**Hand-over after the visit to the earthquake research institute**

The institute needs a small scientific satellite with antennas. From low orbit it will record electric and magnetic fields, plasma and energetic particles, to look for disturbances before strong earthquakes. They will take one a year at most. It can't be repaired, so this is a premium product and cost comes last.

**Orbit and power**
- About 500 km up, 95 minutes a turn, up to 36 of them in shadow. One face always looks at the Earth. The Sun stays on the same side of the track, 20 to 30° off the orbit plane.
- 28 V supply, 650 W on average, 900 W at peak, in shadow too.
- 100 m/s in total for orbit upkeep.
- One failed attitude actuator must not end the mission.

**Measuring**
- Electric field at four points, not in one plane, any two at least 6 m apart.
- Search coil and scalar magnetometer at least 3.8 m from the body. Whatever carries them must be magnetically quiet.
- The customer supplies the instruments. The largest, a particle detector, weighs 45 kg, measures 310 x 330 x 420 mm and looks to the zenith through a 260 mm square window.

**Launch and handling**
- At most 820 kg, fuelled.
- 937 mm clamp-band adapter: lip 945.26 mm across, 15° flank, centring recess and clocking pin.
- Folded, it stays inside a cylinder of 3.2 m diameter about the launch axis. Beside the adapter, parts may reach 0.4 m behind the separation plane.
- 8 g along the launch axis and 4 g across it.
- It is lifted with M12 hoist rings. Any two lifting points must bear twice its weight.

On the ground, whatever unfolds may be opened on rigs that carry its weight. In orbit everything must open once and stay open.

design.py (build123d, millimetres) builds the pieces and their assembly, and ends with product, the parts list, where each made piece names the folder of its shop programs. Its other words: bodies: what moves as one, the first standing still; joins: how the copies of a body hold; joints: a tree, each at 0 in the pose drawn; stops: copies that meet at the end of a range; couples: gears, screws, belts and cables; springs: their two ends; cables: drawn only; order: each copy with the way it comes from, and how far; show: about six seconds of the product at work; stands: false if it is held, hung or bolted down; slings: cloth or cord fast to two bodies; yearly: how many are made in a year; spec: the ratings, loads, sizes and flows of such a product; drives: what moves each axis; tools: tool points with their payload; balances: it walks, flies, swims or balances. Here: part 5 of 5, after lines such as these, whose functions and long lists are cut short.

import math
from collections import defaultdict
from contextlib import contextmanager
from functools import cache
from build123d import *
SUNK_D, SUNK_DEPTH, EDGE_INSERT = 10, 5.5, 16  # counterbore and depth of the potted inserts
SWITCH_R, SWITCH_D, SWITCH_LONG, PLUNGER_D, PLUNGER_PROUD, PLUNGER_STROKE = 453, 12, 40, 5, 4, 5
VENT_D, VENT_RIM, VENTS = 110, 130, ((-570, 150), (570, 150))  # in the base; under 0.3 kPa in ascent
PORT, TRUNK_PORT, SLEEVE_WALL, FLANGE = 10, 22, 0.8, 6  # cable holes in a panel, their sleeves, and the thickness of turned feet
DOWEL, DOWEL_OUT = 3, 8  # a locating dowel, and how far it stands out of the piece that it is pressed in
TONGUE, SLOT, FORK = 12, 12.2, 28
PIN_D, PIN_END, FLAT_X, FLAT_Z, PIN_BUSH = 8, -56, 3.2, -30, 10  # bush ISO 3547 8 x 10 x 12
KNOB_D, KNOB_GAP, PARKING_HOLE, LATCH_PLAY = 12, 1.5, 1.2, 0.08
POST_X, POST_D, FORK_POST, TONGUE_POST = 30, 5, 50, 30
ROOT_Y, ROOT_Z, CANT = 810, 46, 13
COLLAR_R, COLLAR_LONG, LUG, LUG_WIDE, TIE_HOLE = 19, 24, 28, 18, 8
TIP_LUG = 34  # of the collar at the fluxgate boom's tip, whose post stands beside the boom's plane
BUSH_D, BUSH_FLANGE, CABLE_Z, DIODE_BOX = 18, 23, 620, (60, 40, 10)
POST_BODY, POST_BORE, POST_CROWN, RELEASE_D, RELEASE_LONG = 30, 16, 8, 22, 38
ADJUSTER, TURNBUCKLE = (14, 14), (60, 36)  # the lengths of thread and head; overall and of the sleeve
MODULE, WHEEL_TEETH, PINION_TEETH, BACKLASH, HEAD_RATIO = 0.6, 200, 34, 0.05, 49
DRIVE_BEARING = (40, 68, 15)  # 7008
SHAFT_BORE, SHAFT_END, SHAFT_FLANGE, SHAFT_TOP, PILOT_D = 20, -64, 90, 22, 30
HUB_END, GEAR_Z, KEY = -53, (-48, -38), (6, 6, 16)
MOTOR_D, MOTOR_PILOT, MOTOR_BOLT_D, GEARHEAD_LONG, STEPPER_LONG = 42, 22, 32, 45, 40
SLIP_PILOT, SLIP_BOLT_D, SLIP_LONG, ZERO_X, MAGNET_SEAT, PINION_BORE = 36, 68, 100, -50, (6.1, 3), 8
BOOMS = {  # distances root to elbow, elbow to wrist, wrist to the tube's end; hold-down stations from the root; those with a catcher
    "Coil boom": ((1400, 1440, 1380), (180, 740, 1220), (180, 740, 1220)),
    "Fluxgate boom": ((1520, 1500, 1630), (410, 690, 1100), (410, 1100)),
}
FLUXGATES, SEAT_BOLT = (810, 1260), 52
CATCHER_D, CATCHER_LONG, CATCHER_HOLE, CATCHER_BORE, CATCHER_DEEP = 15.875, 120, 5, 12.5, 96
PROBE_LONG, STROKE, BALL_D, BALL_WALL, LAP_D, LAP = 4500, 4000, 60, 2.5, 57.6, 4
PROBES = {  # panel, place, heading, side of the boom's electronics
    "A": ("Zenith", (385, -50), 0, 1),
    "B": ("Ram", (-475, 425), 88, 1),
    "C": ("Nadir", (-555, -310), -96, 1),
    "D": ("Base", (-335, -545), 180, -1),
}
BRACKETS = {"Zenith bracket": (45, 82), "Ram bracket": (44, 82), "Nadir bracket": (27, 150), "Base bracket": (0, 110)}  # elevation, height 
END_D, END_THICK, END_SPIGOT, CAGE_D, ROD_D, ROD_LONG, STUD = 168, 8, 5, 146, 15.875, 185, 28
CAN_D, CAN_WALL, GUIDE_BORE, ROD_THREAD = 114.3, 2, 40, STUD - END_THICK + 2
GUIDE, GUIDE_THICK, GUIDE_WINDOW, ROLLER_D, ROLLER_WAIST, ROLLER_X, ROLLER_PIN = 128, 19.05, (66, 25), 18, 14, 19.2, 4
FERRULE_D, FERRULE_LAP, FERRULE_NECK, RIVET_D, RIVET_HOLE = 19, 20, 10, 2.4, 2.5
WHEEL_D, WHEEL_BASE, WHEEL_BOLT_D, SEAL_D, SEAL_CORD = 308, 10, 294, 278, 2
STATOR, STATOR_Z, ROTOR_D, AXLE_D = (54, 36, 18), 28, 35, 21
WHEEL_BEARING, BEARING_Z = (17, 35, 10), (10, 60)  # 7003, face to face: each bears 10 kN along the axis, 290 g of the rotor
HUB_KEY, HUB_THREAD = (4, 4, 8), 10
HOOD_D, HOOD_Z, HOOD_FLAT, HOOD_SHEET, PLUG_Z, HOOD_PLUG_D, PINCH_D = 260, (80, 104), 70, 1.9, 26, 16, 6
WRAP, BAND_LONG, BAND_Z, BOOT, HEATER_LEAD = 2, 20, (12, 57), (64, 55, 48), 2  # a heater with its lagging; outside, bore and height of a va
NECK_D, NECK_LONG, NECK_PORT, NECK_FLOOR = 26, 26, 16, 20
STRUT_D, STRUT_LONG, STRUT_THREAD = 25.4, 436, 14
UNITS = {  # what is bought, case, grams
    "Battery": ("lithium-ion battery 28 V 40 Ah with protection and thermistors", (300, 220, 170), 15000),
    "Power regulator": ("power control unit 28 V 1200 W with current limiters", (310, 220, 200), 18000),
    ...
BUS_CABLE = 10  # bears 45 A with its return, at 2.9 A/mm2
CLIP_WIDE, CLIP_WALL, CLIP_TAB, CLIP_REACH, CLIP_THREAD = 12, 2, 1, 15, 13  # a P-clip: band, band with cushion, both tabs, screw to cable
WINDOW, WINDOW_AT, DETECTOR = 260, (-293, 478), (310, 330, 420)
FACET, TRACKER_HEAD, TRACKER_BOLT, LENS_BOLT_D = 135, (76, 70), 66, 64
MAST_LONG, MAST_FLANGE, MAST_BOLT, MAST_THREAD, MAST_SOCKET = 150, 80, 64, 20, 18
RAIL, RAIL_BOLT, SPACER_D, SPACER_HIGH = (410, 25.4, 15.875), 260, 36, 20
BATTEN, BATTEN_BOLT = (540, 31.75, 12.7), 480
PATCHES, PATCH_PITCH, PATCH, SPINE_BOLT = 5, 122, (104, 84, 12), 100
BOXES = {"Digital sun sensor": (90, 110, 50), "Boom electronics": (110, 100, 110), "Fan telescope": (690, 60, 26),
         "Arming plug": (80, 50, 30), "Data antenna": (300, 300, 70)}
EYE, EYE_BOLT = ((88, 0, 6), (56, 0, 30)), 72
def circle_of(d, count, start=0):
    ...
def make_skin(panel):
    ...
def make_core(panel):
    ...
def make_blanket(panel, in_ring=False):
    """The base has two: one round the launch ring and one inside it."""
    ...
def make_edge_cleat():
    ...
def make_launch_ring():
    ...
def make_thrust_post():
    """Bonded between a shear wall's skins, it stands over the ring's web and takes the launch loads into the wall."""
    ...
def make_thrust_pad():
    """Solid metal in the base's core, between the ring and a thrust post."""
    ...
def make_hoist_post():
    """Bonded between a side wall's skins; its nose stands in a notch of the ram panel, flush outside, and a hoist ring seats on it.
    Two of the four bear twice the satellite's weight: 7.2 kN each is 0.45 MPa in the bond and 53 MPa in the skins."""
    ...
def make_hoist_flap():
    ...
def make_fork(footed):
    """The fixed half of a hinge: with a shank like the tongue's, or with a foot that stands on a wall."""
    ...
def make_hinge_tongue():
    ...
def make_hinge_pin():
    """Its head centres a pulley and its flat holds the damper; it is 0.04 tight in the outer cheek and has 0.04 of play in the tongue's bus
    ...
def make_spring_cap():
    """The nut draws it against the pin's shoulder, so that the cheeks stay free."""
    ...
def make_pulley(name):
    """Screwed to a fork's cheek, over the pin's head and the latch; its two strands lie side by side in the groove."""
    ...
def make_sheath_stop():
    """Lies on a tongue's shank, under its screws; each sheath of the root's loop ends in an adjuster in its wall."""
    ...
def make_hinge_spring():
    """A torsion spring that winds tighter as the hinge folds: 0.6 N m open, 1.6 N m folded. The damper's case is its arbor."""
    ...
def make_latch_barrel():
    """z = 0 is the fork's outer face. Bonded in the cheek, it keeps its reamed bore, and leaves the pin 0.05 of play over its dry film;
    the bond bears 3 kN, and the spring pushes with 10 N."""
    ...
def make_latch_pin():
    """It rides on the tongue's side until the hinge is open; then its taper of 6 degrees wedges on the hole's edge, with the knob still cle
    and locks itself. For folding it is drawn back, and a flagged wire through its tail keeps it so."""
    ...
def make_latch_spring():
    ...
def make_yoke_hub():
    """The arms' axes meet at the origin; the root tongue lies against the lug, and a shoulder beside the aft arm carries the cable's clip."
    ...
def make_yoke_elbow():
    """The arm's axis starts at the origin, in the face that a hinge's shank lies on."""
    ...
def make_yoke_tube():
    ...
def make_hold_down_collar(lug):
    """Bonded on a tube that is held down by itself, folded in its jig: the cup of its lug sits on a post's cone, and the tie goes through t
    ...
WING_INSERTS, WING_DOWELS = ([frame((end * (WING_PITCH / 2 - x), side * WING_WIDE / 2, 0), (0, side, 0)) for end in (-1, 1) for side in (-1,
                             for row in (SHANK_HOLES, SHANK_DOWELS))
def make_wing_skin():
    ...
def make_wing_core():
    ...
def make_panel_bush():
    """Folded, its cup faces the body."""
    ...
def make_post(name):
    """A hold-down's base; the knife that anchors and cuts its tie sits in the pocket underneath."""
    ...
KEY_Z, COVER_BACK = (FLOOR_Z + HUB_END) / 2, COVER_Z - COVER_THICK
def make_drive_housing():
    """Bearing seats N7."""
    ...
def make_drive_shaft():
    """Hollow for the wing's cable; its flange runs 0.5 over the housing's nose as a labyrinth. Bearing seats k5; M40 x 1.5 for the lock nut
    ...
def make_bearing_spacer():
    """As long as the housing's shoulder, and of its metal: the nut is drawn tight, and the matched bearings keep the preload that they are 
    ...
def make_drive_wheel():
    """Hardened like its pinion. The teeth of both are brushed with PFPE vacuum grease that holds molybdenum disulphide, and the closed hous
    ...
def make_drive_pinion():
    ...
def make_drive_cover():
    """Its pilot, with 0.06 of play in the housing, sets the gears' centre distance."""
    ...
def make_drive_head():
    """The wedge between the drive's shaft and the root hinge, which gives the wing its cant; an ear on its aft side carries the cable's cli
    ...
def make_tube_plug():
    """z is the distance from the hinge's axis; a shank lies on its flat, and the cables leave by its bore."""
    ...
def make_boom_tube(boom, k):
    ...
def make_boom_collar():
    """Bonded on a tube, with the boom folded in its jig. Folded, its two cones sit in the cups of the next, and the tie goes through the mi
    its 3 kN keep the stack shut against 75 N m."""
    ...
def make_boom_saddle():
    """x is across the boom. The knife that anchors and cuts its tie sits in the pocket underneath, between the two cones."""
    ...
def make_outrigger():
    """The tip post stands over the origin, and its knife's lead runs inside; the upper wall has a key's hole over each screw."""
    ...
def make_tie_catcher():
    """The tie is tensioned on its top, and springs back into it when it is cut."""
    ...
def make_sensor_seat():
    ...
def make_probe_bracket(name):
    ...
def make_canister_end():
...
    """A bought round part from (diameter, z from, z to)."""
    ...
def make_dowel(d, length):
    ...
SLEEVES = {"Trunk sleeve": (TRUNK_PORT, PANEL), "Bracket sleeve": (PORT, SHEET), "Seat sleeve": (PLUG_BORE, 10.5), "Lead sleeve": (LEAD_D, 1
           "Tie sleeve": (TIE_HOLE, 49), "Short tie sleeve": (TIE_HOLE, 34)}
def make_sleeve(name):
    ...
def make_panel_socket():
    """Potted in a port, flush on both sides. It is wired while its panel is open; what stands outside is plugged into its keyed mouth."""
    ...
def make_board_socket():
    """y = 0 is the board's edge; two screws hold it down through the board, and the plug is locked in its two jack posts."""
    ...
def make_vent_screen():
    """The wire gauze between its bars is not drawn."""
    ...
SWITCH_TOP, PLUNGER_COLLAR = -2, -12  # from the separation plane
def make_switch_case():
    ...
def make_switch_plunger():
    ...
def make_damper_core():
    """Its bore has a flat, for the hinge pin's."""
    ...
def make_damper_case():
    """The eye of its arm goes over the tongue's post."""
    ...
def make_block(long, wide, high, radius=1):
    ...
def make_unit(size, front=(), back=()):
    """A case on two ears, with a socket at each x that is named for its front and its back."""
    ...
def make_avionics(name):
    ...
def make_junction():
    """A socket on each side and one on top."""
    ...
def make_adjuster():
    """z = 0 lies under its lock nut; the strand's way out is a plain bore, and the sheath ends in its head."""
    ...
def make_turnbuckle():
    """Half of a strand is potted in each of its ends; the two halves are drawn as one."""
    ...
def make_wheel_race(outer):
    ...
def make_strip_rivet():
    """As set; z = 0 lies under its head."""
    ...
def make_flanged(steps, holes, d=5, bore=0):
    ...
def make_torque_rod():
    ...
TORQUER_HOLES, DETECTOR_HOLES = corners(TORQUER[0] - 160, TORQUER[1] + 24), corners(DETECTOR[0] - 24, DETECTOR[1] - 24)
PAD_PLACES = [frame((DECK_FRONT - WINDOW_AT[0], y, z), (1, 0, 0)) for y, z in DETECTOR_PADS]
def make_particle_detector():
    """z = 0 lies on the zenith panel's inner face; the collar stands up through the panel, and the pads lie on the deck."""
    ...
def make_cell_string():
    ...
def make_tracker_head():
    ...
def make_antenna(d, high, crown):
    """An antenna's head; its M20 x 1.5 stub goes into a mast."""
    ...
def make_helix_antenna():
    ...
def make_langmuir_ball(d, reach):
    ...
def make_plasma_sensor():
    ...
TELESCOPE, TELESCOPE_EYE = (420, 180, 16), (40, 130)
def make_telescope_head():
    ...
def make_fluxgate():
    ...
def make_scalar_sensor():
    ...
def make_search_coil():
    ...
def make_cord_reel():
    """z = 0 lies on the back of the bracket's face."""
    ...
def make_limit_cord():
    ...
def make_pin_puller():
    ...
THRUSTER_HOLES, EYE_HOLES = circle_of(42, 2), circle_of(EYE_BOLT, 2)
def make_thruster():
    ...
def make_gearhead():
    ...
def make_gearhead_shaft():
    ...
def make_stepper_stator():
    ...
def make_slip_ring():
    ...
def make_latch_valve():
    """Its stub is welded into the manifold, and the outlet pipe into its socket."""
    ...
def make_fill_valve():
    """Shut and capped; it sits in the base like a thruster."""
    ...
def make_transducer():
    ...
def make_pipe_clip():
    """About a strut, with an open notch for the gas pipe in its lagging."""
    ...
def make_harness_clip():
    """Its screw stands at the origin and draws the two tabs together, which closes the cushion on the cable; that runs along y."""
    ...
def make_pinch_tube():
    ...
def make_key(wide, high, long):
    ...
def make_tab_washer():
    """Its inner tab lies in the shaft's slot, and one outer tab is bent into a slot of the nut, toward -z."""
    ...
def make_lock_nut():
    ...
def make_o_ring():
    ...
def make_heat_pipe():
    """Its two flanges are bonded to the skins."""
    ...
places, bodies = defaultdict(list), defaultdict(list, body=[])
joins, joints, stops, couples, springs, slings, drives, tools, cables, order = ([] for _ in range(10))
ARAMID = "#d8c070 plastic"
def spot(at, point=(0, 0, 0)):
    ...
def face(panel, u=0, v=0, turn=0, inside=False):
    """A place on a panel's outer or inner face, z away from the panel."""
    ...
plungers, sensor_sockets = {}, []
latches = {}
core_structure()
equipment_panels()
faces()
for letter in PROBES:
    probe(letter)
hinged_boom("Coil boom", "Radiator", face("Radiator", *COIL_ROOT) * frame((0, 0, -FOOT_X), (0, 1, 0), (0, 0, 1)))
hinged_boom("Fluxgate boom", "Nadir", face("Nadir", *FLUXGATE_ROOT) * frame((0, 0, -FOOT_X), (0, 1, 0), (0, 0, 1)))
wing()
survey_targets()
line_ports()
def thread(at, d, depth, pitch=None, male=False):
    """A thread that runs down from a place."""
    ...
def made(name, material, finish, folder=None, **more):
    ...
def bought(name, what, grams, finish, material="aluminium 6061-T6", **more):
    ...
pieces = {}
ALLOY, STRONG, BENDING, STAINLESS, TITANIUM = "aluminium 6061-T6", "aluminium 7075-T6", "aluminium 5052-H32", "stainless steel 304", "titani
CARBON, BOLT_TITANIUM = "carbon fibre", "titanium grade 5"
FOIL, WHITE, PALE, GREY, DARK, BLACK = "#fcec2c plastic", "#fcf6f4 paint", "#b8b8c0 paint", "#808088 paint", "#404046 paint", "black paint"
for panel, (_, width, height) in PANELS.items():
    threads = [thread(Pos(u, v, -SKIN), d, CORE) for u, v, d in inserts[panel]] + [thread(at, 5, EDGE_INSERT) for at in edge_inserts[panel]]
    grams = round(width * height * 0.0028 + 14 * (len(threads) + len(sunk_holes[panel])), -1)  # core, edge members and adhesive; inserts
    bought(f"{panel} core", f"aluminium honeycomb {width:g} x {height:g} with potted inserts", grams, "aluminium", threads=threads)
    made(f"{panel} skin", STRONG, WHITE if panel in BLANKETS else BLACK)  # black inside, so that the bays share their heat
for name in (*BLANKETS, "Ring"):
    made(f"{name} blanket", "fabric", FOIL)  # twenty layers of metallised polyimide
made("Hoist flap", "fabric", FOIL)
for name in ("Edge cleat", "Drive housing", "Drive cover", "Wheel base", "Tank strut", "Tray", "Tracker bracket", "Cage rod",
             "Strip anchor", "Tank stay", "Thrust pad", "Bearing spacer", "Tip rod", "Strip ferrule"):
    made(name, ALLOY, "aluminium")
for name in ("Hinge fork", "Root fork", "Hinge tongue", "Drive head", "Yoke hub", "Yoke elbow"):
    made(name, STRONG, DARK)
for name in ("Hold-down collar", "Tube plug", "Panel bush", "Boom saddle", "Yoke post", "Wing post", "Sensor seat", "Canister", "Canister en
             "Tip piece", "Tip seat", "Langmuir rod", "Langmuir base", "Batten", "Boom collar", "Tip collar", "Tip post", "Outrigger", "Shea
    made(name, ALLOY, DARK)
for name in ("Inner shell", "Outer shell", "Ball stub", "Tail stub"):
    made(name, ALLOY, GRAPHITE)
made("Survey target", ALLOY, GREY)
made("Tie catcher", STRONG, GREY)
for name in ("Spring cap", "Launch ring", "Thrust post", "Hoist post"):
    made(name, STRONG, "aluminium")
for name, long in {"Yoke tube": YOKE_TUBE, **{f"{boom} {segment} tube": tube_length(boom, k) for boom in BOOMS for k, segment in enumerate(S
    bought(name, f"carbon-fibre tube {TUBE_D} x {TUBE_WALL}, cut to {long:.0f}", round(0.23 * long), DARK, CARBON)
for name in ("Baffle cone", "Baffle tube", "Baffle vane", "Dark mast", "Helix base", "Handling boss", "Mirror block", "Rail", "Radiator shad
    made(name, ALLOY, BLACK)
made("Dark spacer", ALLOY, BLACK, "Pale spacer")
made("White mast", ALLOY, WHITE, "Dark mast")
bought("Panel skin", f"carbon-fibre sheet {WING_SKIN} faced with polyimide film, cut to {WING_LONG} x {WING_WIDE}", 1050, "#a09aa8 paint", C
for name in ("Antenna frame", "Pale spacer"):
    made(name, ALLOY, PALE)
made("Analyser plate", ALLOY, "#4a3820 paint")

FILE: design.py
for name in (*BRACKETS, "Wheel bracket", "Wheel cover", "Stack lid"):
    made(name, BENDING, DARK if name in BRACKETS else "aluminium")
for name in ("Hinge pin", "Latch pin", "Drive shaft", "Bearing cap", "Wheel shaft", "Flywheel"):
    made(name, "stainless steel 303", "stainless steel")
for name in ("Drive pinion", "Drive wheel"):
    made(name, "stainless steel 420", "stainless steel")
made("Latch barrel", "phosphor bronze", "bronze")
for name in ("Hinge spring", "Latch spring"):
    made(name, "stainless steel 316", "stainless steel")
for name in ("Tank dome", "Girth ring", "Tank vane", "Tank neck", "Manifold", *PIPES):
    made(name, TITANIUM, "stainless steel")
made("Guide roller", "acetal (POM)", "black plastic")
made("Ball insulator", "phenolic laminate", "black plastic")
BOARDS = ("Interface board", "Processor board", "Converter board", "Stepper board", "Release board")
for name in (*BOARDS, "Preamp board", "Wheel board"):
    made(name, "FR4", "green plastic")
pieces["Cage rod"]["threads"] = [thread(Rot(180, 0, 0), 6, ROD_THREAD), thread(Pos(0, 0, ROD_LONG + STUD), 6, STUD, male=True)]

pieces.update({name: {"bought": name.replace("Screw", "ISO4762")} for name in places if name.startswith("Screw")})
pieces.update({f"Lock nut M{d}": {"bought": f"ISO7040 M{d}"} for d in (5, 10)})
for name, standard in (("Set screw", "ISO4026 M4x5"), ("Roller pin", f"ISO2338 {ROLLER_PIN}x{GUIDE_WAIST}"), ("Foot dowel", f"ISO2338 {DOWEL}x{2 * DOWEL_OUT}"),
                       ("Zero magnet", "MAGNET 6x3"), ("Wheel seal", f"ORING {SEAL_D - SEAL_CORD}x{SEAL_CORD}")):
    pieces[name] = {"bought": standard}
# No steel screw, nut or dowel goes on a boom, where the magnetometers would read it.
for name, standard in (("Latch knob", "DIN466 M3"), ("Lock nut M6", "ISO7040 M6"), ("Fork post", f"ISO2338 {POST_D}x{FORK_POST}"),
                       ("Tongue post", f"ISO2338 {POST_D}x{TONGUE_POST}"), ("Shank dowel", f"ISO2338 {DOWEL}x{TONGUE + DOWEL_OUT}"),
                       *[(name, name.replace("Titanium screw", "ISO4762")) for name in places if name.startswith("Titanium screw")]):
    pieces[name] = {"bought": standard, "material": BOLT_TITANIUM}
for name, (what, _, grams) in UNITS.items():
    bought(name, what, grams, BLACK)
for name, (d, long) in SLEEVES.items():
    bought(name, f"polyamide sleeving {d} x {SLEEVE_WALL}", round(d * long / 380, 1), "white plastic", "PA6")
GUARDED = "prime and spare, with thermistor, thermostat and thermal fuse"
for name, (pipe, watts) in LINE_HEATERS.items():
    bought(name, f"lagged heater tape 28 V {watts} W, {GUARDED}", 15 * watts, FOIL, "silicone")
STUB = [thread(Location(), MAST_THREAD, 15, 1.5, male=True)]
GEAR_MOTOR = f"two-phase stepper motor {MOTOR_D} mm 1.8 deg 28 V 0.5 A with planetary gearbox {HEAD_RATIO}:1"
SWITCH = "plunger switch M12 x 1, 28 V 5 A, closed when its plunger is out"
DAMPER = "viscous rotary damper 8 N m s/rad"  # a boom or the wing opens in 25 to 30 s
for row in (
    ("Panel core", "aluminium honeycomb with edge members and potted inserts", 2300, "#8a8060 paint"),
    ("Cell string", "string of triple-junction solar cells with cover glass 34 V 1 A", 130, "#4a4ad8 plastic", "glass"),
    ("Diode box", "potted blocking diodes 15 x 2 A", 90, DARK),
    ("Thermal knife", "thermal knife 28 V 1 A with the tie's anchor", 70, "stainless steel", STAINLESS),
    ("Tie end", "end fitting of an aramid tie, with its tensioning nut", 9, GREY, TITANIUM),
    ("Damper core", DAMPER, 20, "stainless steel", TITANIUM),
    ("Damper case", DAMPER, 30, DARK),
    ("Hinge bush", f"PTFE-lined bronze plain bush {PIN_D} x {PIN_BUSH} x {TONGUE}", 3, "bronze", "phosphor bronze"),
    ("Panel socket", "keyed bulkhead connector 10 mm", 6, "brass", "brass C360"),
    ("Vent screen", f"screened vent {VENT_D} mm", 25, "aluminium"),
    ("Harness junction", "harness junction box with splices and connectors", 3200, GREY),
    ("Torque rod", "magnetic torquer 60 A m2 28 V 3 W", 4200, BLACK),
    ("Heat pipe", "grooved ammonia heat pipe 12 mm with two flanges", 520, "aluminium"),
    ("Board socket", "D-sub socket 25 way right angle with jack posts", 16, "steel", "mild steel S235"),
    ("Wheel stator", "frameless brushless motor 54 mm 28 V 90 W", 190, "copper", "electrical steel M270-35A"),
    ("Wheel magnets", "frameless brushless motor 54 mm 28 V 90 W", 70, "steel", "mild steel S235"),
    ("Wheel bearing inner ring", "angular contact ball bearing 7003", 12, "steel", "bearing steel 100Cr6"),
    ("Wheel bearing outer ring", "angular contact ball bearing 7003", 24, "steel", "bearing steel 100Cr6"),
    ("Preload washer", "wave washer 35 x 28 x 0.6, 1.0 high when free, 60 N at 0.7", 1, "steel", "spring steel"),
    ("Wheel key", "parallel key DIN 6885 A 4 x 4 x 8", 1, "steel", "steel C45"),
    ("Pinch-off tube", f"copper pinch-off tube {PINCH_D} mm", 4, "copper", "copper"),
    ("Wheel connector", "hermetic circular connector 10 way", 25, "stainless steel", STAINLESS),
    ("Drive bearing inner ring", "angular contact ball bearing 7008", 70, "steel", "bearing steel 100Cr6"),
    ("Drive bearing outer ring", "angular contact ball bearing 7008", 120, "steel", "bearing steel 100Cr6"),
    ("Drive key", "parallel key DIN 6885 A 6 x 6 x 16", 4, "steel", "steel C45"),
    ("Lock nut", "slotted lock nut KM8", 85, "steel", "steel C45"),
    ("Tab washer", "tab washer MB8", 12, "steel", "steel DC01"),
    ("Gearhead", GEAR_MOTOR, 330, "steel", "steel C45"),
    ("Gearhead shaft", GEAR_MOTOR, 20, "steel", "steel C45"),
    ("Gearhead sun", GEAR_MOTOR, 10, "steel", "steel C45"),
    ("Stepper stator", GEAR_MOTOR, 210, BLACK, "electrical steel M270-35A"),
    ("Stepper rotor", GEAR_MOTOR, 70, "steel", "mild steel S235"),
    ("Zero switch", "Hall switch M8 28 V", 20, "stainless steel", STAINLESS),
    ("Slip ring stator", "slip ring capsule 36 ways 5 A", 650, BLACK),
    ("Slip ring rotor", "slip ring capsule 36 ways 5 A", 250, "brass", "brass C360"),
    ("Thruster", "hydrazine thruster 1 N with valve, valve heater and catalyst heater 28 V 12 W", 330, DARK, TITANIUM),
    ("Latch valve", "latching propellant valve with filter 28 V", 400, "stainless steel", TITANIUM),
    ("Fill valve", "fill and drain valve 25 bar with its cap", 130, "stainless steel", TITANIUM),
    ("Pressure transducer", "pressure transducer 25 bar 28 V", 90, "stainless steel", TITANIUM),
    ("Tank heater", f"polyimide foil heater 28 V 25 W, {GUARDED}", 60, "#b06820 plastic", "silicone"),
    ("Valve heater", f"lagged band heater 28 V 10 W, {GUARDED}", 15, FOIL, "silicone"),
    ("Service heater", f"lagged band heater 28 V 8 W, {GUARDED}", 8, FOIL, "silicone"),
    ("Tank blanket", "sewn cap of multilayer insulation for a 480 mm tank", 220, FOIL, "fabric"),
    ("Valve boot", "sewn boot of multilayer insulation", 10, FOIL, "fabric"),
    ("Cable adjuster", "cable adjuster M4 with lock nut", 3, "stainless steel", STAINLESS),
    ("Turnbuckle", "turnbuckle M3 with lock nuts, 16 mm of travel", 6, "stainless steel", STAINLESS),
    ("Strip rivet", f"blind rivet {RIVET_D} x 6", 0.1, "aluminium", BENDING),
    ("Pipe clip", f"pipe clip {STRUT_D} to {WRAP_D:g} mm", 12, "black plastic", "PPS-GF40"),
    ("Harness clip", f"P-clip DIN 3016-1 {BUS_CABLE} x {CLIP_WIDE} with silicone cushion", 5, "stainless steel", STAINLESS),
    ("Particle detector", "high-energy particle detector 28 V 43 W", 45000, BLACK),
    ("Detector window", "aluminised entrance foil in its frame", 150, "#58a0e8 plastic"),
    ("Star tracker", "star tracker head 28 V 5 W", 1200, DARK),
    ("Navigation antenna", "GNSS choke-ring antenna", 900, PALE),
    ("Command antenna", "S-band conical spiral antenna", 450, DARK),
    ("Beacon antenna", "three-band beacon antenna", 400, DARK),
    ("Helix antenna", "S-band quadrifilar helix antenna", 250, PALE),
    ("Sun sensor", "analogue sun sensor", 180, BLACK),
    ("Digital sun sensor", "digital sun sensor 28 V 1 W", 700, BLACK),
    ("Boom electronics", "boom deployment and sensor electronics 28 V 2 W", 1500, DARK),
    ("Fan telescope", "nine-way particle telescope head", 2200, DARK),
    ("Separation switch", SWITCH, 24, "stainless steel", STAINLESS),
    ("Switch plunger", SWITCH, 4, "stainless steel", STAINLESS),
    ("Arming plug", "arming plug 28 V with its socket", 200, DARK),
    ("Data antenna", "X-band phased-array antenna 28 V 40 W", 7500, WHITE),
    ("Particle telescope", "X-ray and particle telescope head", 3000, "#7a5a30 paint"),
    ("Telescope window", "beryllium window", 30, "#5878d0 plastic"),
    ("Plasma sensor", "gridded ion sensor", 550, GREY),
    ("Antenna patch", "GNSS patch antenna", 220, WHITE),
    ("Small Langmuir ball", "Langmuir sensor 10 mm, titanium nitride", 40, DARK, TITANIUM),
    ("Large Langmuir ball", "Langmuir sensor 50 mm, titanium nitride", 90, DARK, TITANIUM),
    ("Inner fluxgate", "three-axis fluxgate sensor", 450, "#d08030 paint"),
    ("Outer fluxgate", "three-axis fluxgate sensor", 450, BLACK),
    ("Scalar sensor", "coupled dark state magnetometer sensor", 340, DARK),
    ("Search coil", "three-axis search coil with preamplifier", 1400, "#e4e4e0 paint"),
    ("Pin puller", "shape-memory pin puller 28 V 1 A", 70, DARK),
    ("Boom strip", "stacer, a helical spring of beryllium copper strip", 520, "#a8a8ac paint", "phosphor bronze"),
    ("Cord reel", "cable reel for 4.5 m with flyweight brake and slip ring", 320, DARK),
    ("Limit cord", "braided aramid cord, a 4.5 mm sleeve for the cable, with a ferrule", 30, ARAMID, "fabric"),
):
    bought(*row)
for name, threads in {
    "Panel core": [thread(at, 5, EDGE_INSERT) for at in WING_INSERTS],
    "Lock nut": [thread(Pos(0, 0, 9), DRIVE_BEARING[0], 9, 1.5)],
    "Gearhead": [thread(Pos(x, y), 3, 8) for x, y in circle_of(MOTOR_BOLT_D, 4, 45)],
    "Cable adjuster": [thread(Location(), 4, ADJUSTER[0] - 4, male=True)],
    "Zero switch": [thread(Location(), 8, 40, 1, male=True)],
    "Separation switch": [thread(Pos(0, 0, SWITCH_TOP), SWITCH_D, SWITCH_LONG, 1, male=True)],
    "Particle detector": [thread(at, 5, EDGE_INSERT) for at in [Pos(x, y) for x, y in DETECTOR_HOLES] + PAD_PLACES],
    "Star tracker": [thread(Pos(x, y, TRACKER_HEAD[1]), 3, 10) for x, y in LENS_HOLES],
    **{name: STUB for name in ("Navigation antenna", "Command antenna", "Beacon antenna")},
    **{name: [thread(Pos(x, y, 12), 4, 12) for x, y in circle_of(SEAT_BOLT, 2)] for name in ("Inner fluxgate", "Outer fluxgate")},
}.items():
    pieces[name]["threads"] = threads
pieces["Strip rivet"]["set"] = True

if __name__ == "__main__":
    assembly = Compound(children=[
        *[at * make_core("Base") for at in places["Base core"]],  # Base core
        *[at * make_skin("Base") for at in places["Base skin"]],  # Base skin
        *[at * make_core("Ram") for at in places["Ram core"]],  # Ram core
        *[at * make_skin("Ram") for at in places["Ram skin"]],  # Ram skin
        *[at * make_core("Zenith") for at in places["Zenith core"]],  # Zenith core
        *[at * make_skin("Zenith") for at in places["Zenith skin"]],  # Zenith skin
        *[at * make_core("Nadir") for at in places["Nadir core"]],  # Nadir core
        *[at * make_skin("Nadir") for at in places["Nadir skin"]],  # Nadir skin
        *[at * make_core("Wing") for at in places["Wing core"]],  # Wing core
        *[at * make_skin("Wing") for at in places["Wing skin"]],  # Wing skin
        *[at * make_core("Radiator") for at in places["Radiator core"]],  # Radiator core
        *[at * make_skin("Radiator") for at in places["Radiator skin"]],  # Radiator skin
        *[at * make_core("Deck") for at in places["Deck core"]],  # Deck core
        *[at * make_skin("Deck") for at in places["Deck skin"]],  # Deck skin
        *[at * make_core("Sun wall") for at in places["Sun wall core"]],  # Sun wall core
        *[at * make_skin("Sun wall") for at in places["Sun wall skin"]],  # Sun wall skin
        *[at * make_core("Shade wall") for at in places["Shade wall core"]],  # Shade wall core
        *[at * make_skin("Shade wall") for at in places["Shade wall skin"]],  # Shade wall skin
        *[at * make_blanket("Base") for at in places["Base blanket"]],  # Base blanket
        *[at * make_blanket("Ram") for at in places["Ram blanket"]],  # Ram blanket
        *[at * make_blanket("Zenith") for at in places["Zenith blanket"]],  # Zenith blanket
        *[at * make_blanket("Nadir") for at in places["Nadir blanket"]],  # Nadir blanket
        *[at * make_blanket("Wing") for at in places["Wing blanket"]],  # Wing blanket
        *[at * make_blanket("Radiator") for at in places["Radiator blanket"]],  # Radiator blanket
        *[at * make_blanket("Base", in_ring=True) for at in places["Ring blanket"]],  # Ring blanket
        *[at * make_edge_cleat() for at in places["Edge cleat"]],  # Edge cleat
        *[at * make_launch_ring() for at in places["Launch ring"]],  # Launch ring
        *[at * make_thrust_post() for at in places["Thrust post"]],  # Thrust post
        *[at * make_thrust_pad() for at in places["Thrust pad"]],  # Thrust pad
        *[at * make_hoist_post() for at in places["Hoist post"]],  # Hoist post
        *[at * make_hoist_flap() for at in places["Hoist flap"]],  # Hoist flap
        *[at * make_vent_screen() for at in places["Vent screen"]],  # Vent screen
        *[at * make_hinge_tongue() for at in places["Hinge tongue"]],  # Hinge tongue
        *[at * make_hinge_pin() for at in places["Hinge pin"]],  # Hinge pin
        *[at * make_round((PIN_BUSH + 0.03, 0, TONGUE), bore=PIN_D) for at in places["Hinge bush"]],  # Hinge bush
        *[at * make_spring_cap() for at in places["Spring cap"]],  # Spring cap
        *[at * make_pulley("Fold pulley") for at in places["Fold pulley"]],  # Fold pulley
        *[at * make_pulley("Root pulley") for at in places["Root pulley"]],  # Root pulley
        *[at * make_sheath_stop() for at in places["Sheath stop"]],  # Sheath stop
        *[at * make_adjuster() for at in places["Cable adjuster"]],  # Cable adjuster
        *[at * make_turnbuckle() for at in places["Turnbuckle"]],  # Turnbuckle
        *[at * make_harness_clip() for at in places["Harness clip"]],  # Harness clip
        *[at * make_damper_core() for at in places["Damper core"]],  # Damper core
        *[at * make_damper_case() for at in places["Damper case"]],  # Damper case
        *[at * make_hinge_spring() for at in places["Hinge spring"]],  # Hinge spring
        *[at * make_latch_barrel() for at in places["Latch barrel"]],  # Latch barrel
        *[at * make_latch_pin() for at in places["Latch pin"]],  # Latch pin
        *[at * make_latch_spring() for at in places["Latch spring"]],  # Latch spring
        *[at * make_yoke_hub() for at in places["Yoke hub"]],  # Yoke hub
        *[at * make_yoke_elbow() for at in places["Yoke elbow"]],  # Yoke elbow
        *[at * make_yoke_tube() for at in places["Yoke tube"]],  # Yoke tube
        *[at * make_hold_down_collar(LUG) for at in places["Hold-down collar"]],  # Hold-down collar
        *[at * make_hold_down_collar(TIP_LUG) for at in places["Tip collar"]],  # Tip collar
        *[at * make_boom_collar() for at in places["Boom collar"]],  # Boom collar
        *[at * make_panel_bush() for at in places["Panel bush"]],  # Panel bush
        *[at * make_cell_string() for at in places["Cell string"]],  # Cell string
        *[at * make_drive_housing() for at in places["Drive housing"]],  # Drive housing
        *[at * make_drive_shaft() for at in places["Drive shaft"]],  # Drive shaft
        *[at * make_bearing_spacer() for at in places["Bearing spacer"]],  # Bearing spacer
        *[at * make_drive_wheel() for at in places["Drive wheel"]],  # Drive wheel
        *[at * make_drive_pinion() for at in places["Drive pinion"]],  # Drive pinion
        *[at * make_drive_cover() for at in places["Drive cover"]],  # Drive cover
        *[at * make_drive_head() for at in places["Drive head"]],  # Drive head
        *[at * make_tube_plug() for at in places["Tube plug"]],  # Tube plug
        *[at * make_tie_catcher() for at in places["Tie catcher"]],  # Tie catcher

        *[at * make_sensor_seat() for at in places["Sensor seat"]],  # Sensor seat
        *[at * make_canister_end() for at in places["Canister end"]],  # Canister end
        *[at * make_canister() for at in places["Canister"]],  # Canister
        *[at * make_cage_rod() for at in places["Cage rod"]],  # Cage rod
        *[at * make_guide_head() for at in places["Guide head"]],  # Guide head
        *[at * make_guide_roller() for at in places["Guide roller"]],  # Guide roller
        *[at * make_strip_anchor() for at in places["Strip anchor"]],  # Strip anchor
        *[at * make_boom_strip() for at in places["Boom strip"]],  # Boom strip
        *[at * make_strip_ferrule() for at in places["Strip ferrule"]],  # Strip ferrule
        *[at * make_strip_rivet() for at in places["Strip rivet"]],  # Strip rivet
        *[at * make_tip_piece() for at in places["Tip piece"]],  # Tip piece
        *[at * make_tip_rod() for at in places["Tip rod"]],  # Tip rod
        *[at * make_tip_seat() for at in places["Tip seat"]],  # Tip seat
        *[at * make_ball_stub() for at in places["Ball stub"]],  # Ball stub
        *[at * make_ball_insulator() for at in places["Ball insulator"]],  # Ball insulator
        *[at * make_tail_stub() for at in places["Tail stub"]],  # Tail stub
        *[at * make_preamp_board() for at in places["Preamp board"]],  # Preamp board
        *[at * make_pin_puller() for at in places["Pin puller"]],  # Pin puller
        *[at * make_cord_reel() for at in places["Cord reel"]],  # Cord reel
        *[at * make_wheel_base() for at in places["Wheel base"]],  # Wheel base
        *[at * make_bearing_cap() for at in places["Bearing cap"]],  # Bearing cap
        *[at * make_wheel_shaft() for at in places["Wheel shaft"]],  # Wheel shaft
        *[at * make_flywheel() for at in places["Flywheel"]],  # Flywheel
        *[at * make_wheel_cover() for at in places["Wheel cover"]],  # Wheel cover
        *[at * make_wheel_board() for at in places["Wheel board"]],  # Wheel board
        *[at * make_wheel_bracket() for at in places["Wheel bracket"]],  # Wheel bracket
        *[at * make_tank_dome() for at in places["Tank dome"]],  # Tank dome
        *[at * make_girth_ring() for at in places["Girth ring"]],  # Girth ring
        *[at * make_tank_vane() for at in places["Tank vane"]],  # Tank vane
        *[at * make_tank_neck() for at in places["Tank neck"]],  # Tank neck
        *[at * make_tank_strut() for at in places["Tank strut"]],  # Tank strut
        *[at * make_tank_stay() for at in places["Tank stay"]],  # Tank stay
        *[at * make_manifold() for at in places["Manifold"]],  # Manifold
        *[at * make_pipe("Feed pipe") for at in places["Feed pipe"]],  # Feed pipe
        *[at * make_pipe("Outlet pipe") for at in places["Outlet pipe"]],  # Outlet pipe
        *[at * make_pipe("Fill pipe") for at in places["Fill pipe"]],  # Fill pipe
        *[at * make_pipe("Gas pipe") for at in places["Gas pipe"]],  # Gas pipe
        *[at * make_pipe_clip() for at in places["Pipe clip"]],  # Pipe clip
        *[at * make_line_heater("Feed line heater") for at in places["Feed line heater"]],  # Feed line heater
        *[at * make_line_heater("Outlet line heater") for at in places["Outlet line heater"]],  # Outlet line heater
        *[at * make_line_heater("Fill line heater") for at in places["Fill line heater"]],  # Fill line heater
        *[at * make_line_heater("Gas line heater") for at in places["Gas line heater"]],  # Gas line heater
        *[at * make_tank_heater() for at in places["Tank heater"]],  # Tank heater
        *[at * make_tank_blanket() for at in places["Tank blanket"]],  # Tank blanket
        *[at * make_band_heater(MANIFOLD_D, BAND_LONG) for at in places["Valve heater"]],  # Valve heater
        *[at * make_band_heater(SERVICE_D, SERVICE_BAND) for at in places["Service heater"]],  # Service heater
        *[at * make_valve_boot() for at in places["Valve boot"]],  # Valve boot
        *[at * make_thruster() for at in places["Thruster"]],  # Thruster
        *[at * make_tray() for at in places["Tray"]],  # Tray
        *[at * make_stack_lid() for at in places["Stack lid"]],  # Stack lid
        *[at * make_tracker_bracket() for at in places["Tracker bracket"]],  # Tracker bracket
        *[at * make_baffle_cone() for at in places["Baffle cone"]],  # Baffle cone
        *[at * make_baffle_tube() for at in places["Baffle tube"]],  # Baffle tube
        *[at * make_baffle_vane() for at in places["Baffle vane"]],  # Baffle vane
        *[at * make_langmuir_rod() for at in places["Langmuir rod"]],  # Langmuir rod
        *[at * make_handling_boss() for at in places["Handling boss"]],  # Handling boss
        *[at * make_survey_target() for at in places["Survey target"]],  # Survey target
        *[at * make_mirror_block() for at in places["Mirror block"]],  # Mirror block
        *[at * make_radiator_shade() for at in places["Radiator shade"]],  # Radiator shade
        *[at * make_antenna_frame() for at in places["Antenna frame"]],  # Antenna frame
        *[at * make_analyser_plate() for at in places["Analyser plate"]],  # Analyser plate
        *[at * make_torque_rod() for at in places["Torque rod"]],  # Torque rod
        *[at * make_heat_pipe() for at in places["Heat pipe"]],  # Heat pipe
        *[at * make_particle_detector() for at in places["Particle detector"]],  # Particle detector
        *[at * make_helix_antenna() for at in places["Helix antenna"]],  # Helix antenna
        *[at * make_plasma_sensor() for at in places["Plasma sensor"]],  # Plasma sensor
        *[at * make_scalar_sensor() for at in places["Scalar sensor"]],  # Scalar sensor
        *[at * make_search_coil() for at in places["Search coil"]],  # Search coil
        *[at * make_gearhead() for at in places["Gearhead"]],  # Gearhead
        *[at * make_gearhead_shaft() for at in places["Gearhead shaft"]],  # Gearhead shaft
        *[at * make_stepper_stator() for at in places["Stepper stator"]],  # Stepper stator
        *[at * make_lock_nut() for at in places["Lock nut"]],  # Lock nut
        *[at * make_tab_washer() for at in places["Tab washer"]],  # Tab washer
        *[at * make_fork(False) for at in places["Hinge fork"]],  # Hinge fork
        *[at * make_fork(True) for at in places["Root fork"]],  # Root fork
        *[at * make_wing_skin() for at in places["Panel skin"]],  # Panel skin
        *[at * make_wing_core() for at in places["Panel core"]],  # Panel core
        *[at * make_boom_saddle() for at in places["Boom saddle"]],  # Boom saddle
        *[at * make_post("Yoke post") for at in places["Yoke post"]],  # Yoke post
        *[at * make_post("Wing post") for at in places["Wing post"]],  # Wing post
        *[at * make_post("Tip post") for at in places["Tip post"]],  # Tip post
        *[at * make_outrigger() for at in places["Outrigger"]],  # Outrigger
        *[at * make_boom_tube("Coil boom", 0) for at in places["Coil boom inner tube"]],  # Coil boom inner tube
        *[at * make_boom_tube("Coil boom", 1) for at in places["Coil boom middle tube"]],  # Coil boom middle tube
        *[at * make_boom_tube("Coil boom", 2) for at in places["Coil boom outer tube"]],  # Coil boom outer tube
        *[at * make_boom_tube("Fluxgate boom", 0) for at in places["Fluxgate boom inner tube"]],  # Fluxgate boom inner tube
        *[at * make_boom_tube("Fluxgate boom", 1) for at in places["Fluxgate boom middle tube"]],  # Fluxgate boom middle tube
        *[at * make_boom_tube("Fluxgate boom", 2) for at in places["Fluxgate boom outer tube"]],  # Fluxgate boom outer tube
        *[at * make_probe_bracket("Zenith bracket") for at in places["Zenith bracket"]],  # Zenith bracket
        *[at * make_probe_bracket("Ram bracket") for at in places["Ram bracket"]],  # Ram bracket
        *[at * make_probe_bracket("Nadir bracket") for at in places["Nadir bracket"]],  # Nadir bracket
        *[at * make_probe_bracket("Base bracket") for at in places["Base bracket"]],  # Base bracket
        *[at * make_ball_shell(False) for at in places["Inner shell"]],  # Inner shell
        *[at * make_ball_shell(True) for at in places["Outer shell"]],  # Outer shell
        *[at * make_card() for at in places["Interface board"]],  # Interface board
        *[at * make_card() for at in places["Processor board"]],  # Processor board
        *[at * make_card() for at in places["Converter board"]],  # Converter board
        *[at * make_card() for at in places["Stepper board"]],  # Stepper board
        *[at * make_card() for at in places["Release board"]],  # Release board
        *[at * make_antenna_mast() for at in places["Dark mast"]],  # Dark mast
        *[at * make_antenna_mast() for at in places["White mast"]],  # White mast
        *[at * make_cup("Helix base") for at in places["Helix base"]],  # Helix base
        *[at * make_cup("Langmuir base") for at in places["Langmuir base"]],  # Langmuir base
        *[at * make_bar(RAIL, RAIL_BOLT) for at in places["Rail"]],  # Rail
        *[at * make_bar(BATTEN, BATTEN_BOLT) for at in places["Batten"]],  # Batten
        *[at * make_spacer() for at in places["Dark spacer"]],  # Dark spacer
        *[at * make_spacer() for at in places["Pale spacer"]],  # Pale spacer
        *[at * make_avionics("Battery") for at in places["Battery"]],  # Battery
        *[at * make_avionics("Power regulator") for at in places["Power regulator"]],  # Power regulator
        *[at * make_avionics("Power distributor") for at in places["Power distributor"]],  # Power distributor
        *[at * make_avionics("Data transmitter") for at in places["Data transmitter"]],  # Data transmitter
        *[at * make_avionics("Transponder") for at in places["Transponder"]],  # Transponder
        *[at * make_avionics("Main computer") for at in places["Main computer"]],  # Main computer
        *[at * make_avionics("Attitude computer") for at in places["Attitude computer"]],  # Attitude computer
        *[at * make_avionics("Recorder") for at in places["Recorder"]],  # Recorder
        *[at * make_avionics("Payload data unit") for at in places["Payload data unit"]],  # Payload data unit
        *[at * make_avionics("Navigation receiver") for at in places["Navigation receiver"]],  # Navigation receiver
        *[at * make_avionics("Thermal controller") for at in places["Thermal controller"]],  # Thermal controller
        *[at * make_avionics("Remote terminal") for at in places["Remote terminal"]],  # Remote terminal
        *[at * make_avionics("Propulsion electronics") for at in places["Propulsion electronics"]],  # Propulsion electronics
        *[at * make_avionics("Gyro unit") for at in places["Gyro unit"]],  # Gyro unit
        *[at * make_avionics("Particle spectrometer") for at in places["Particle spectrometer"]],  # Particle spectrometer
        *[at * make_avionics("Particle analyser") for at in places["Particle analyser"]],  # Particle analyser
        *[at * make_avionics("Coil electronics") for at in places["Coil electronics"]],  # Coil electronics
        *[at * make_avionics("Fluxgate electronics") for at in places["Fluxgate electronics"]],  # Fluxgate electronics
        *[at * make_avionics("Occultation receiver") for at in places["Occultation receiver"]],  # Occultation receiver
        *[at * make_avionics("Beacon transmitter") for at in places["Beacon transmitter"]],  # Beacon transmitter
        *[at * make_avionics("Plasma electronics") for at in places["Plasma electronics"]],  # Plasma electronics
        *[at * make_avionics("Langmuir electronics") for at in places["Langmuir electronics"]],  # Langmuir electronics
        *[at * make_avionics("Antenna combiner") for at in places["Antenna combiner"]],  # Antenna combiner
        *[at * make_unit(BOXES["Digital sun sensor"]) for at in places["Digital sun sensor"]],  # Digital sun sensor
        *[at * make_unit(BOXES["Boom electronics"]) for at in places["Boom electronics"]],  # Boom electronics
        *[at * make_unit(BOXES["Fan telescope"]) for at in places["Fan telescope"]],  # Fan telescope
        *[at * make_switch_case() for at in places["Separation switch"]],  # Separation switch
        *[at * make_switch_plunger() for at in places["Switch plunger"]],  # Switch plunger
        *[at * make_unit(BOXES["Arming plug"]) for at in places["Arming plug"]],  # Arming plug
        *[at * make_unit(BOXES["Data antenna"]) for at in places["Data antenna"]],  # Data antenna
        *[at * make_junction() for at in places["Harness junction"]],  # Harness junction
        *[at * make_block(*DIODE_BOX) for at in places["Diode box"]],  # Diode box
        *[at * make_panel_socket() for at in places["Panel socket"]],  # Panel socket
        *[at * make_sleeve("Trunk sleeve") for at in places["Trunk sleeve"]],  # Trunk sleeve
        *[at * make_sleeve("Bracket sleeve") for at in places["Bracket sleeve"]],  # Bracket sleeve
        *[at * make_sleeve("Seat sleeve") for at in places["Seat sleeve"]],  # Seat sleeve
        *[at * make_sleeve("Lead sleeve") for at in places["Lead sleeve"]],  # Lead sleeve
        *[at * make_sleeve("Tie sleeve") for at in places["Tie sleeve"]],  # Tie sleeve
        *[at * make_sleeve("Short tie sleeve") for at in places["Short tie sleeve"]],  # Short tie sleeve
        *[at * make_board_socket() for at in places["Board socket"]],  # Board socket
        *[at * make_round((RELEASE_D - 0.2, 0, RELEASE_LONG)) for at in places["Thermal knife"]],  # Thermal knife
        *[at * make_round((TIE_HOLE - 0.2, -15, 0), (CATCHER_D, 0, 6), bore=4) for at in places["Tie end"]],  # Tie end
        *[at * make_round((STATOR[0], 0, STATOR[2]), bore=STATOR[1]) for at in places["Wheel stator"]],  # Wheel stator
        *[at * make_round((ROTOR_D, 0, STATOR[2]), bore=AXLE_D + 0.05) for at in places["Wheel magnets"]],  # Wheel magnets
        *[at * make_wheel_race(False) for at in places["Wheel bearing inner ring"]],  # Wheel bearing inner ring
        *[at * make_wheel_race(True) for at in places["Wheel bearing outer ring"]],  # Wheel bearing outer ring
        *[at * make_round((WHEEL_BEARING[1] - 0.3, 0, WASHER_GAP), bore=28) for at in places["Preload washer"]],  # Preload washer
        *[at * make_o_ring() for at in places["Wheel seal"]],  # Wheel seal
        *[at * make_round((HOOD_PLUG_D - 0.2, -HOOD_SHEET - 4, 0), (22, 0, 20)) for at in places["Wheel connector"]],  # Wheel connector
        *[at * make_round((49, 0, DRIVE_BEARING[2]), bore=DRIVE_BEARING[0]) for at in places["Drive bearing inner ring"]],  # Drive bearing inner ring
        *[at * make_round((DRIVE_BEARING[1], 0, DRIVE_BEARING[2]), bore=49.5) for at in places["Drive bearing outer ring"]],  # Drive bearing outer ring
        *[at * make_key(*KEY) for at in places["Drive key"]],  # Drive key
        *[at * make_key(*HUB_KEY) for at in places["Wheel key"]],  # Wheel key
        *[at * make_pinch_tube() for at in places["Pinch-off tube"]],  # Pinch-off tube
        *[at * make_round((6, 0, 3)) for at in places["Zero magnet"]],  # Zero magnet
        *[at * make_round((8, 0, GEARHEAD_LONG - 20.5)) for at in places["Gearhead sun"]],  # Gearhead sun
        *[at * make_round((22, 5 - STEPPER_LONG, 0)) for at in places["Stepper rotor"]],  # Stepper rotor
        *[at * make_round((8, -40, 0)) for at in places["Zero switch"]],  # Zero switch
        *[at * make_slip_ring() for at in places["Slip ring stator"]],  # Slip ring stator
        *[at * make_round((SHAFT_BORE - 0.1, 2 - SLIP_LONG, SHAFT_END - COVER_BACK + 12)) for at in places["Slip ring rotor"]],  # Slip ring rotor
        *[at * make_latch_valve() for at in places["Latch valve"]],  # Latch valve
        *[at * make_fill_valve() for at in places["Fill valve"]],  # Fill valve
        *[at * make_transducer() for at in places["Pressure transducer"]],  # Pressure transducer
        *[at * make_block(WINDOW - 0.4, WINDOW - 0.4, 3) for at in places["Detector window"]],  # Detector window
        *[at * make_tracker_head() for at in places["Star tracker"]],  # Star tracker
        *[at * make_antenna(170, 70, 30) for at in places["Navigation antenna"]],  # Navigation antenna
        *[at * make_antenna(120, 70, 20) for at in places["Command antenna"]],  # Command antenna
        *[at * make_antenna(80, 60, 15) for at in places["Beacon antenna"]],  # Beacon antenna
        *[at * make_flanged(EYE, tuple(EYE_HOLES)) for at in places["Sun sensor"]],  # Sun sensor
        *[at * make_telescope_head() for at in places["Particle telescope"]],  # Particle telescope
        *[at * make_round((TELESCOPE_EYE[1], 0, 2)) for at in places["Telescope window"]],  # Telescope window
        *[at * make_block(*PATCH, 8) for at in places["Antenna patch"]],  # Antenna patch
        *[at * make_langmuir_ball(10, 25) for at in places["Small Langmuir ball"]],  # Small Langmuir ball
        *[at * make_langmuir_ball(50, 45) for at in places["Large Langmuir ball"]],  # Large Langmuir ball
        *[at * make_fluxgate() for at in places["Inner fluxgate"]],  # Inner fluxgate
        *[at * make_fluxgate() for at in places["Outer fluxgate"]],  # Outer fluxgate
        *[at * make_limit_cord() for at in places["Limit cord"]],  # Limit cord
        *[at * make_nut(10, 16, 11.4) for at in places["Lock nut M10"]],  # Lock nut M10
        *[at * make_nut(5, 8, 6.2) for at in places["Lock nut M5"]],  # Lock nut M5
        *[at * make_nut(6, 10, 7) for at in places["Lock nut M6"]],  # Lock nut M6
        *[at * make_round((6, 0, 3.9), (KNOB_D, 3.9, 6.9), bore=3) for at in places["Latch knob"]],  # Latch knob
        *[at * make_round((4, -5, 0)) for at in places["Set screw"]],  # Set screw
        *[at * make_dowel(POST_D, FORK_POST) for at in places["Fork post"]],  # Fork post
        *[at * make_dowel(POST_D, TONGUE_POST) for at in places["Tongue post"]],  # Tongue post
        *[at * make_dowel(ROLLER_PIN, GUIDE_WAIST) for at in places["Roller pin"]],  # Roller pin
        *[at * make_dowel(DOWEL, 2 * DOWEL_OUT) for at in places["Foot dowel"]],  # Foot dowel
        *[at * make_dowel(DOWEL, TONGUE + DOWEL_OUT) for at in places["Shank dowel"]],  # Shank dowel
        *[at * make_screw(3, 6) for at in places["Screw M3x6"]],  # Screw M3x6
        *[at * make_screw(3, 8) for at in places["Screw M3x8"]],  # Screw M3x8
        *[at * make_screw(3, 10) for at in places["Screw M3x10"]],  # Screw M3x10
        *[at * make_screw(3, 12) for at in places["Screw M3x12"]],  # Screw M3x12
        *[at * make_screw(3, 16) for at in places["Screw M3x16"]],  # Screw M3x16
        *[at * make_screw(4, 8) for at in places["Screw M4x8"]],  # Screw M4x8
        *[at * make_screw(4, 10) for at in places["Screw M4x10"]],  # Screw M4x10
        *[at * make_screw(4, 12) for at in places["Screw M4x12"]],  # Screw M4x12
        *[at * make_screw(4, 16) for at in places["Screw M4x16"]],  # Screw M4x16
        *[at * make_screw(5, 12) for at in places["Screw M5x12"]],  # Screw M5x12
        *[at * make_screw(5, 16) for at in places["Screw M5x16"]],  # Screw M5x16
        *[at * make_screw(5, 20) for at in places["Screw M5x20"]],  # Screw M5x20
        *[at * make_screw(5, 25) for at in places["Screw M5x25"]],  # Screw M5x25
        *[at * make_screw(5, 30) for at in places["Screw M5x30"]],  # Screw M5x30
        *[at * make_screw(5, 35) for at in places["Screw M5x35"]],  # Screw M5x35
        *[at * make_screw(5, 45) for at in places["Screw M5x45"]],  # Screw M5x45
        *[at * make_screw(5, 90) for at in places["Screw M5x90"]],  # Screw M5x90
        *[at * make_screw(6, 25) for at in places["Screw M6x25"]],  # Screw M6x25
        *[at * make_screw(10, 55) for at in places["Screw M10x55"]],  # Screw M10x55
        *[at * make_screw(3, 8) for at in places["Titanium screw M3x8"]],  # Titanium screw M3x8
        *[at * make_screw(4, 16) for at in places["Titanium screw M4x16"]],  # Titanium screw M4x16
        *[at * make_screw(5, 20) for at in places["Titanium screw M5x20"]],  # Titanium screw M5x20
        *[at * make_screw(5, 25) for at in places["Titanium screw M5x25"]],  # Titanium screw M5x25
    ])

probes_in = {f"probe {letter}": -STROKE for letter in PROBES}
booms_in = {f"{boom.lower()} {joint}": angle for boom in BOOMS for joint, angle in (("root", 90), ("elbow", 180), ("wrist", 180))}

product = {
    "name": "Seismo-electromagnetic satellite",
    "yearly": 1,
    "pieces": pieces,
    "bodies": bodies,
    # Every screw head, the latch knobs and the three switches are staked with epoxy once they are tight or set.
    "joins": joins,
    "joints": joints,  # in flight a latch never lets go; it is drawn back by its knob and parked to fold the hinge. Its microswitch is not drawn
    "stops": stops,
    "couples": couples,
    "springs": springs,
    "slings": slings,
    "drives": drives,
    "tools": tools,
    # Supply: 45 cell strings, 34 V 45 A, reach the power regulator by the wing's cables, the slip ring, the trunk and a 10 mm cable; the regulator and two
    # batteries hold the 28 V bus, 32 A at most. A 10 mm cable of its own joins it to each battery and to the distributor, which feeds the five junctions
    # by two 8 mm cables of 16 A each, and these each unit, by trunk and branch. No bundle carries more than 2.9 A/mm2.
    # Heaters: 28 V, 4.4 A in all, prime circuits from one thermal controller and spare ones from the other, each by a 2 mm lead with its thermistor: tank
    # 2 x 25 W, lines 13 W, manifold and latch valve 10 W each, service valves 8 W each, thruster valves 6 W each. They hold 10 C with the body at -20 C,
    # and are not shed in safe mode.
    # The converter board makes 12 V 1 A for the interface stack and 5 V 1 A for the two processor boards, one of them a spare. Each interface board makes
    # its own -10 V, and feeds its preamplifiers with both by the probe cables: they follow 9 V either way, and the channel takes 8 V between two balls.
    # It also sets their bias, on a pulsed line from the processor: from 0.5 uA into a ball, as it starts up, to 0.4 uA out of it.
    # Wheel motors: 28 V 2.4 A at 0.058 N m/A from the three bridges on each wheel board, timed by the stator's Hall sensors; a shunt in each phase gives
    # the current to the controller and to a comparator that opens the bridges at 3.4 A. Wing stepper: 28 V from the stepper board, which chops each phase
    # at 0.19 A and also reads the zero switch. Thermal knives and pin pullers: 28 V 1 A, one at a time, from either of two release boards, behind the arming
    # plug, the separation switches and a transistor that only the main computer's own line arms. The pressure transducer goes to the propulsion electronics.
    # There are no electric brakes, fans or stop button: the regulator's current limiters cut the drives. Capacitors are ceramic or solid tantalum;
    "cables": cables,
    "order": order,
    "show": [
        {"move": {**latches, **probes_in, **plungers}, "seconds": 0.3},
        {"move": {**booms_in, "yoke root": 90 + CANT}, "seconds": 0.7},
        {"move": {name: 0 for name in ("yoke root", *plungers)}, "seconds": 1.3},
        {"move": {name: 0 for name in booms_in}, "seconds": 1.1},
        {"move": {name: 0 for name in (*probes_in, *latches)}, "seconds": 0.7},
        {"move": {drive["joint"]: 360 if drive["joint"] == "wing drive" else 3600 for drive in drives}, "seconds": 2, "steady": True},
    ],
    "balances": True,  # it flies weightless; on the ground, rigs carry the wing and the booms
    "stands": False,
    "spec": {
        "grams": 730000,  # the launch mass, with 42 kg of hydrazine in the tank
        "volts": 28,
        "watts": 900,
        "hot": {copy: 40 for copy in bodies["body"] if " heater-" in copy},  # the film, when its thermostat opens
        "loads": [{"joint": "wing drive", "newton_metres": 19}, {"in": "Tank dome-1", "bar": 20},
                  {"on": "Hoist post-1", "newtons": 7200, "way": [-1, 0, 0]}],
        "flows": [{"of": "hydrazine", "bar": 20, "bore": 2.5, "in": spot(face("Base", inside=True), (0, 0, OUTLET_Z + NECK_PORT / 2)),
                   "out": spot(at, (0, 0, 60))} for at in places["Thruster"]],
    },
}
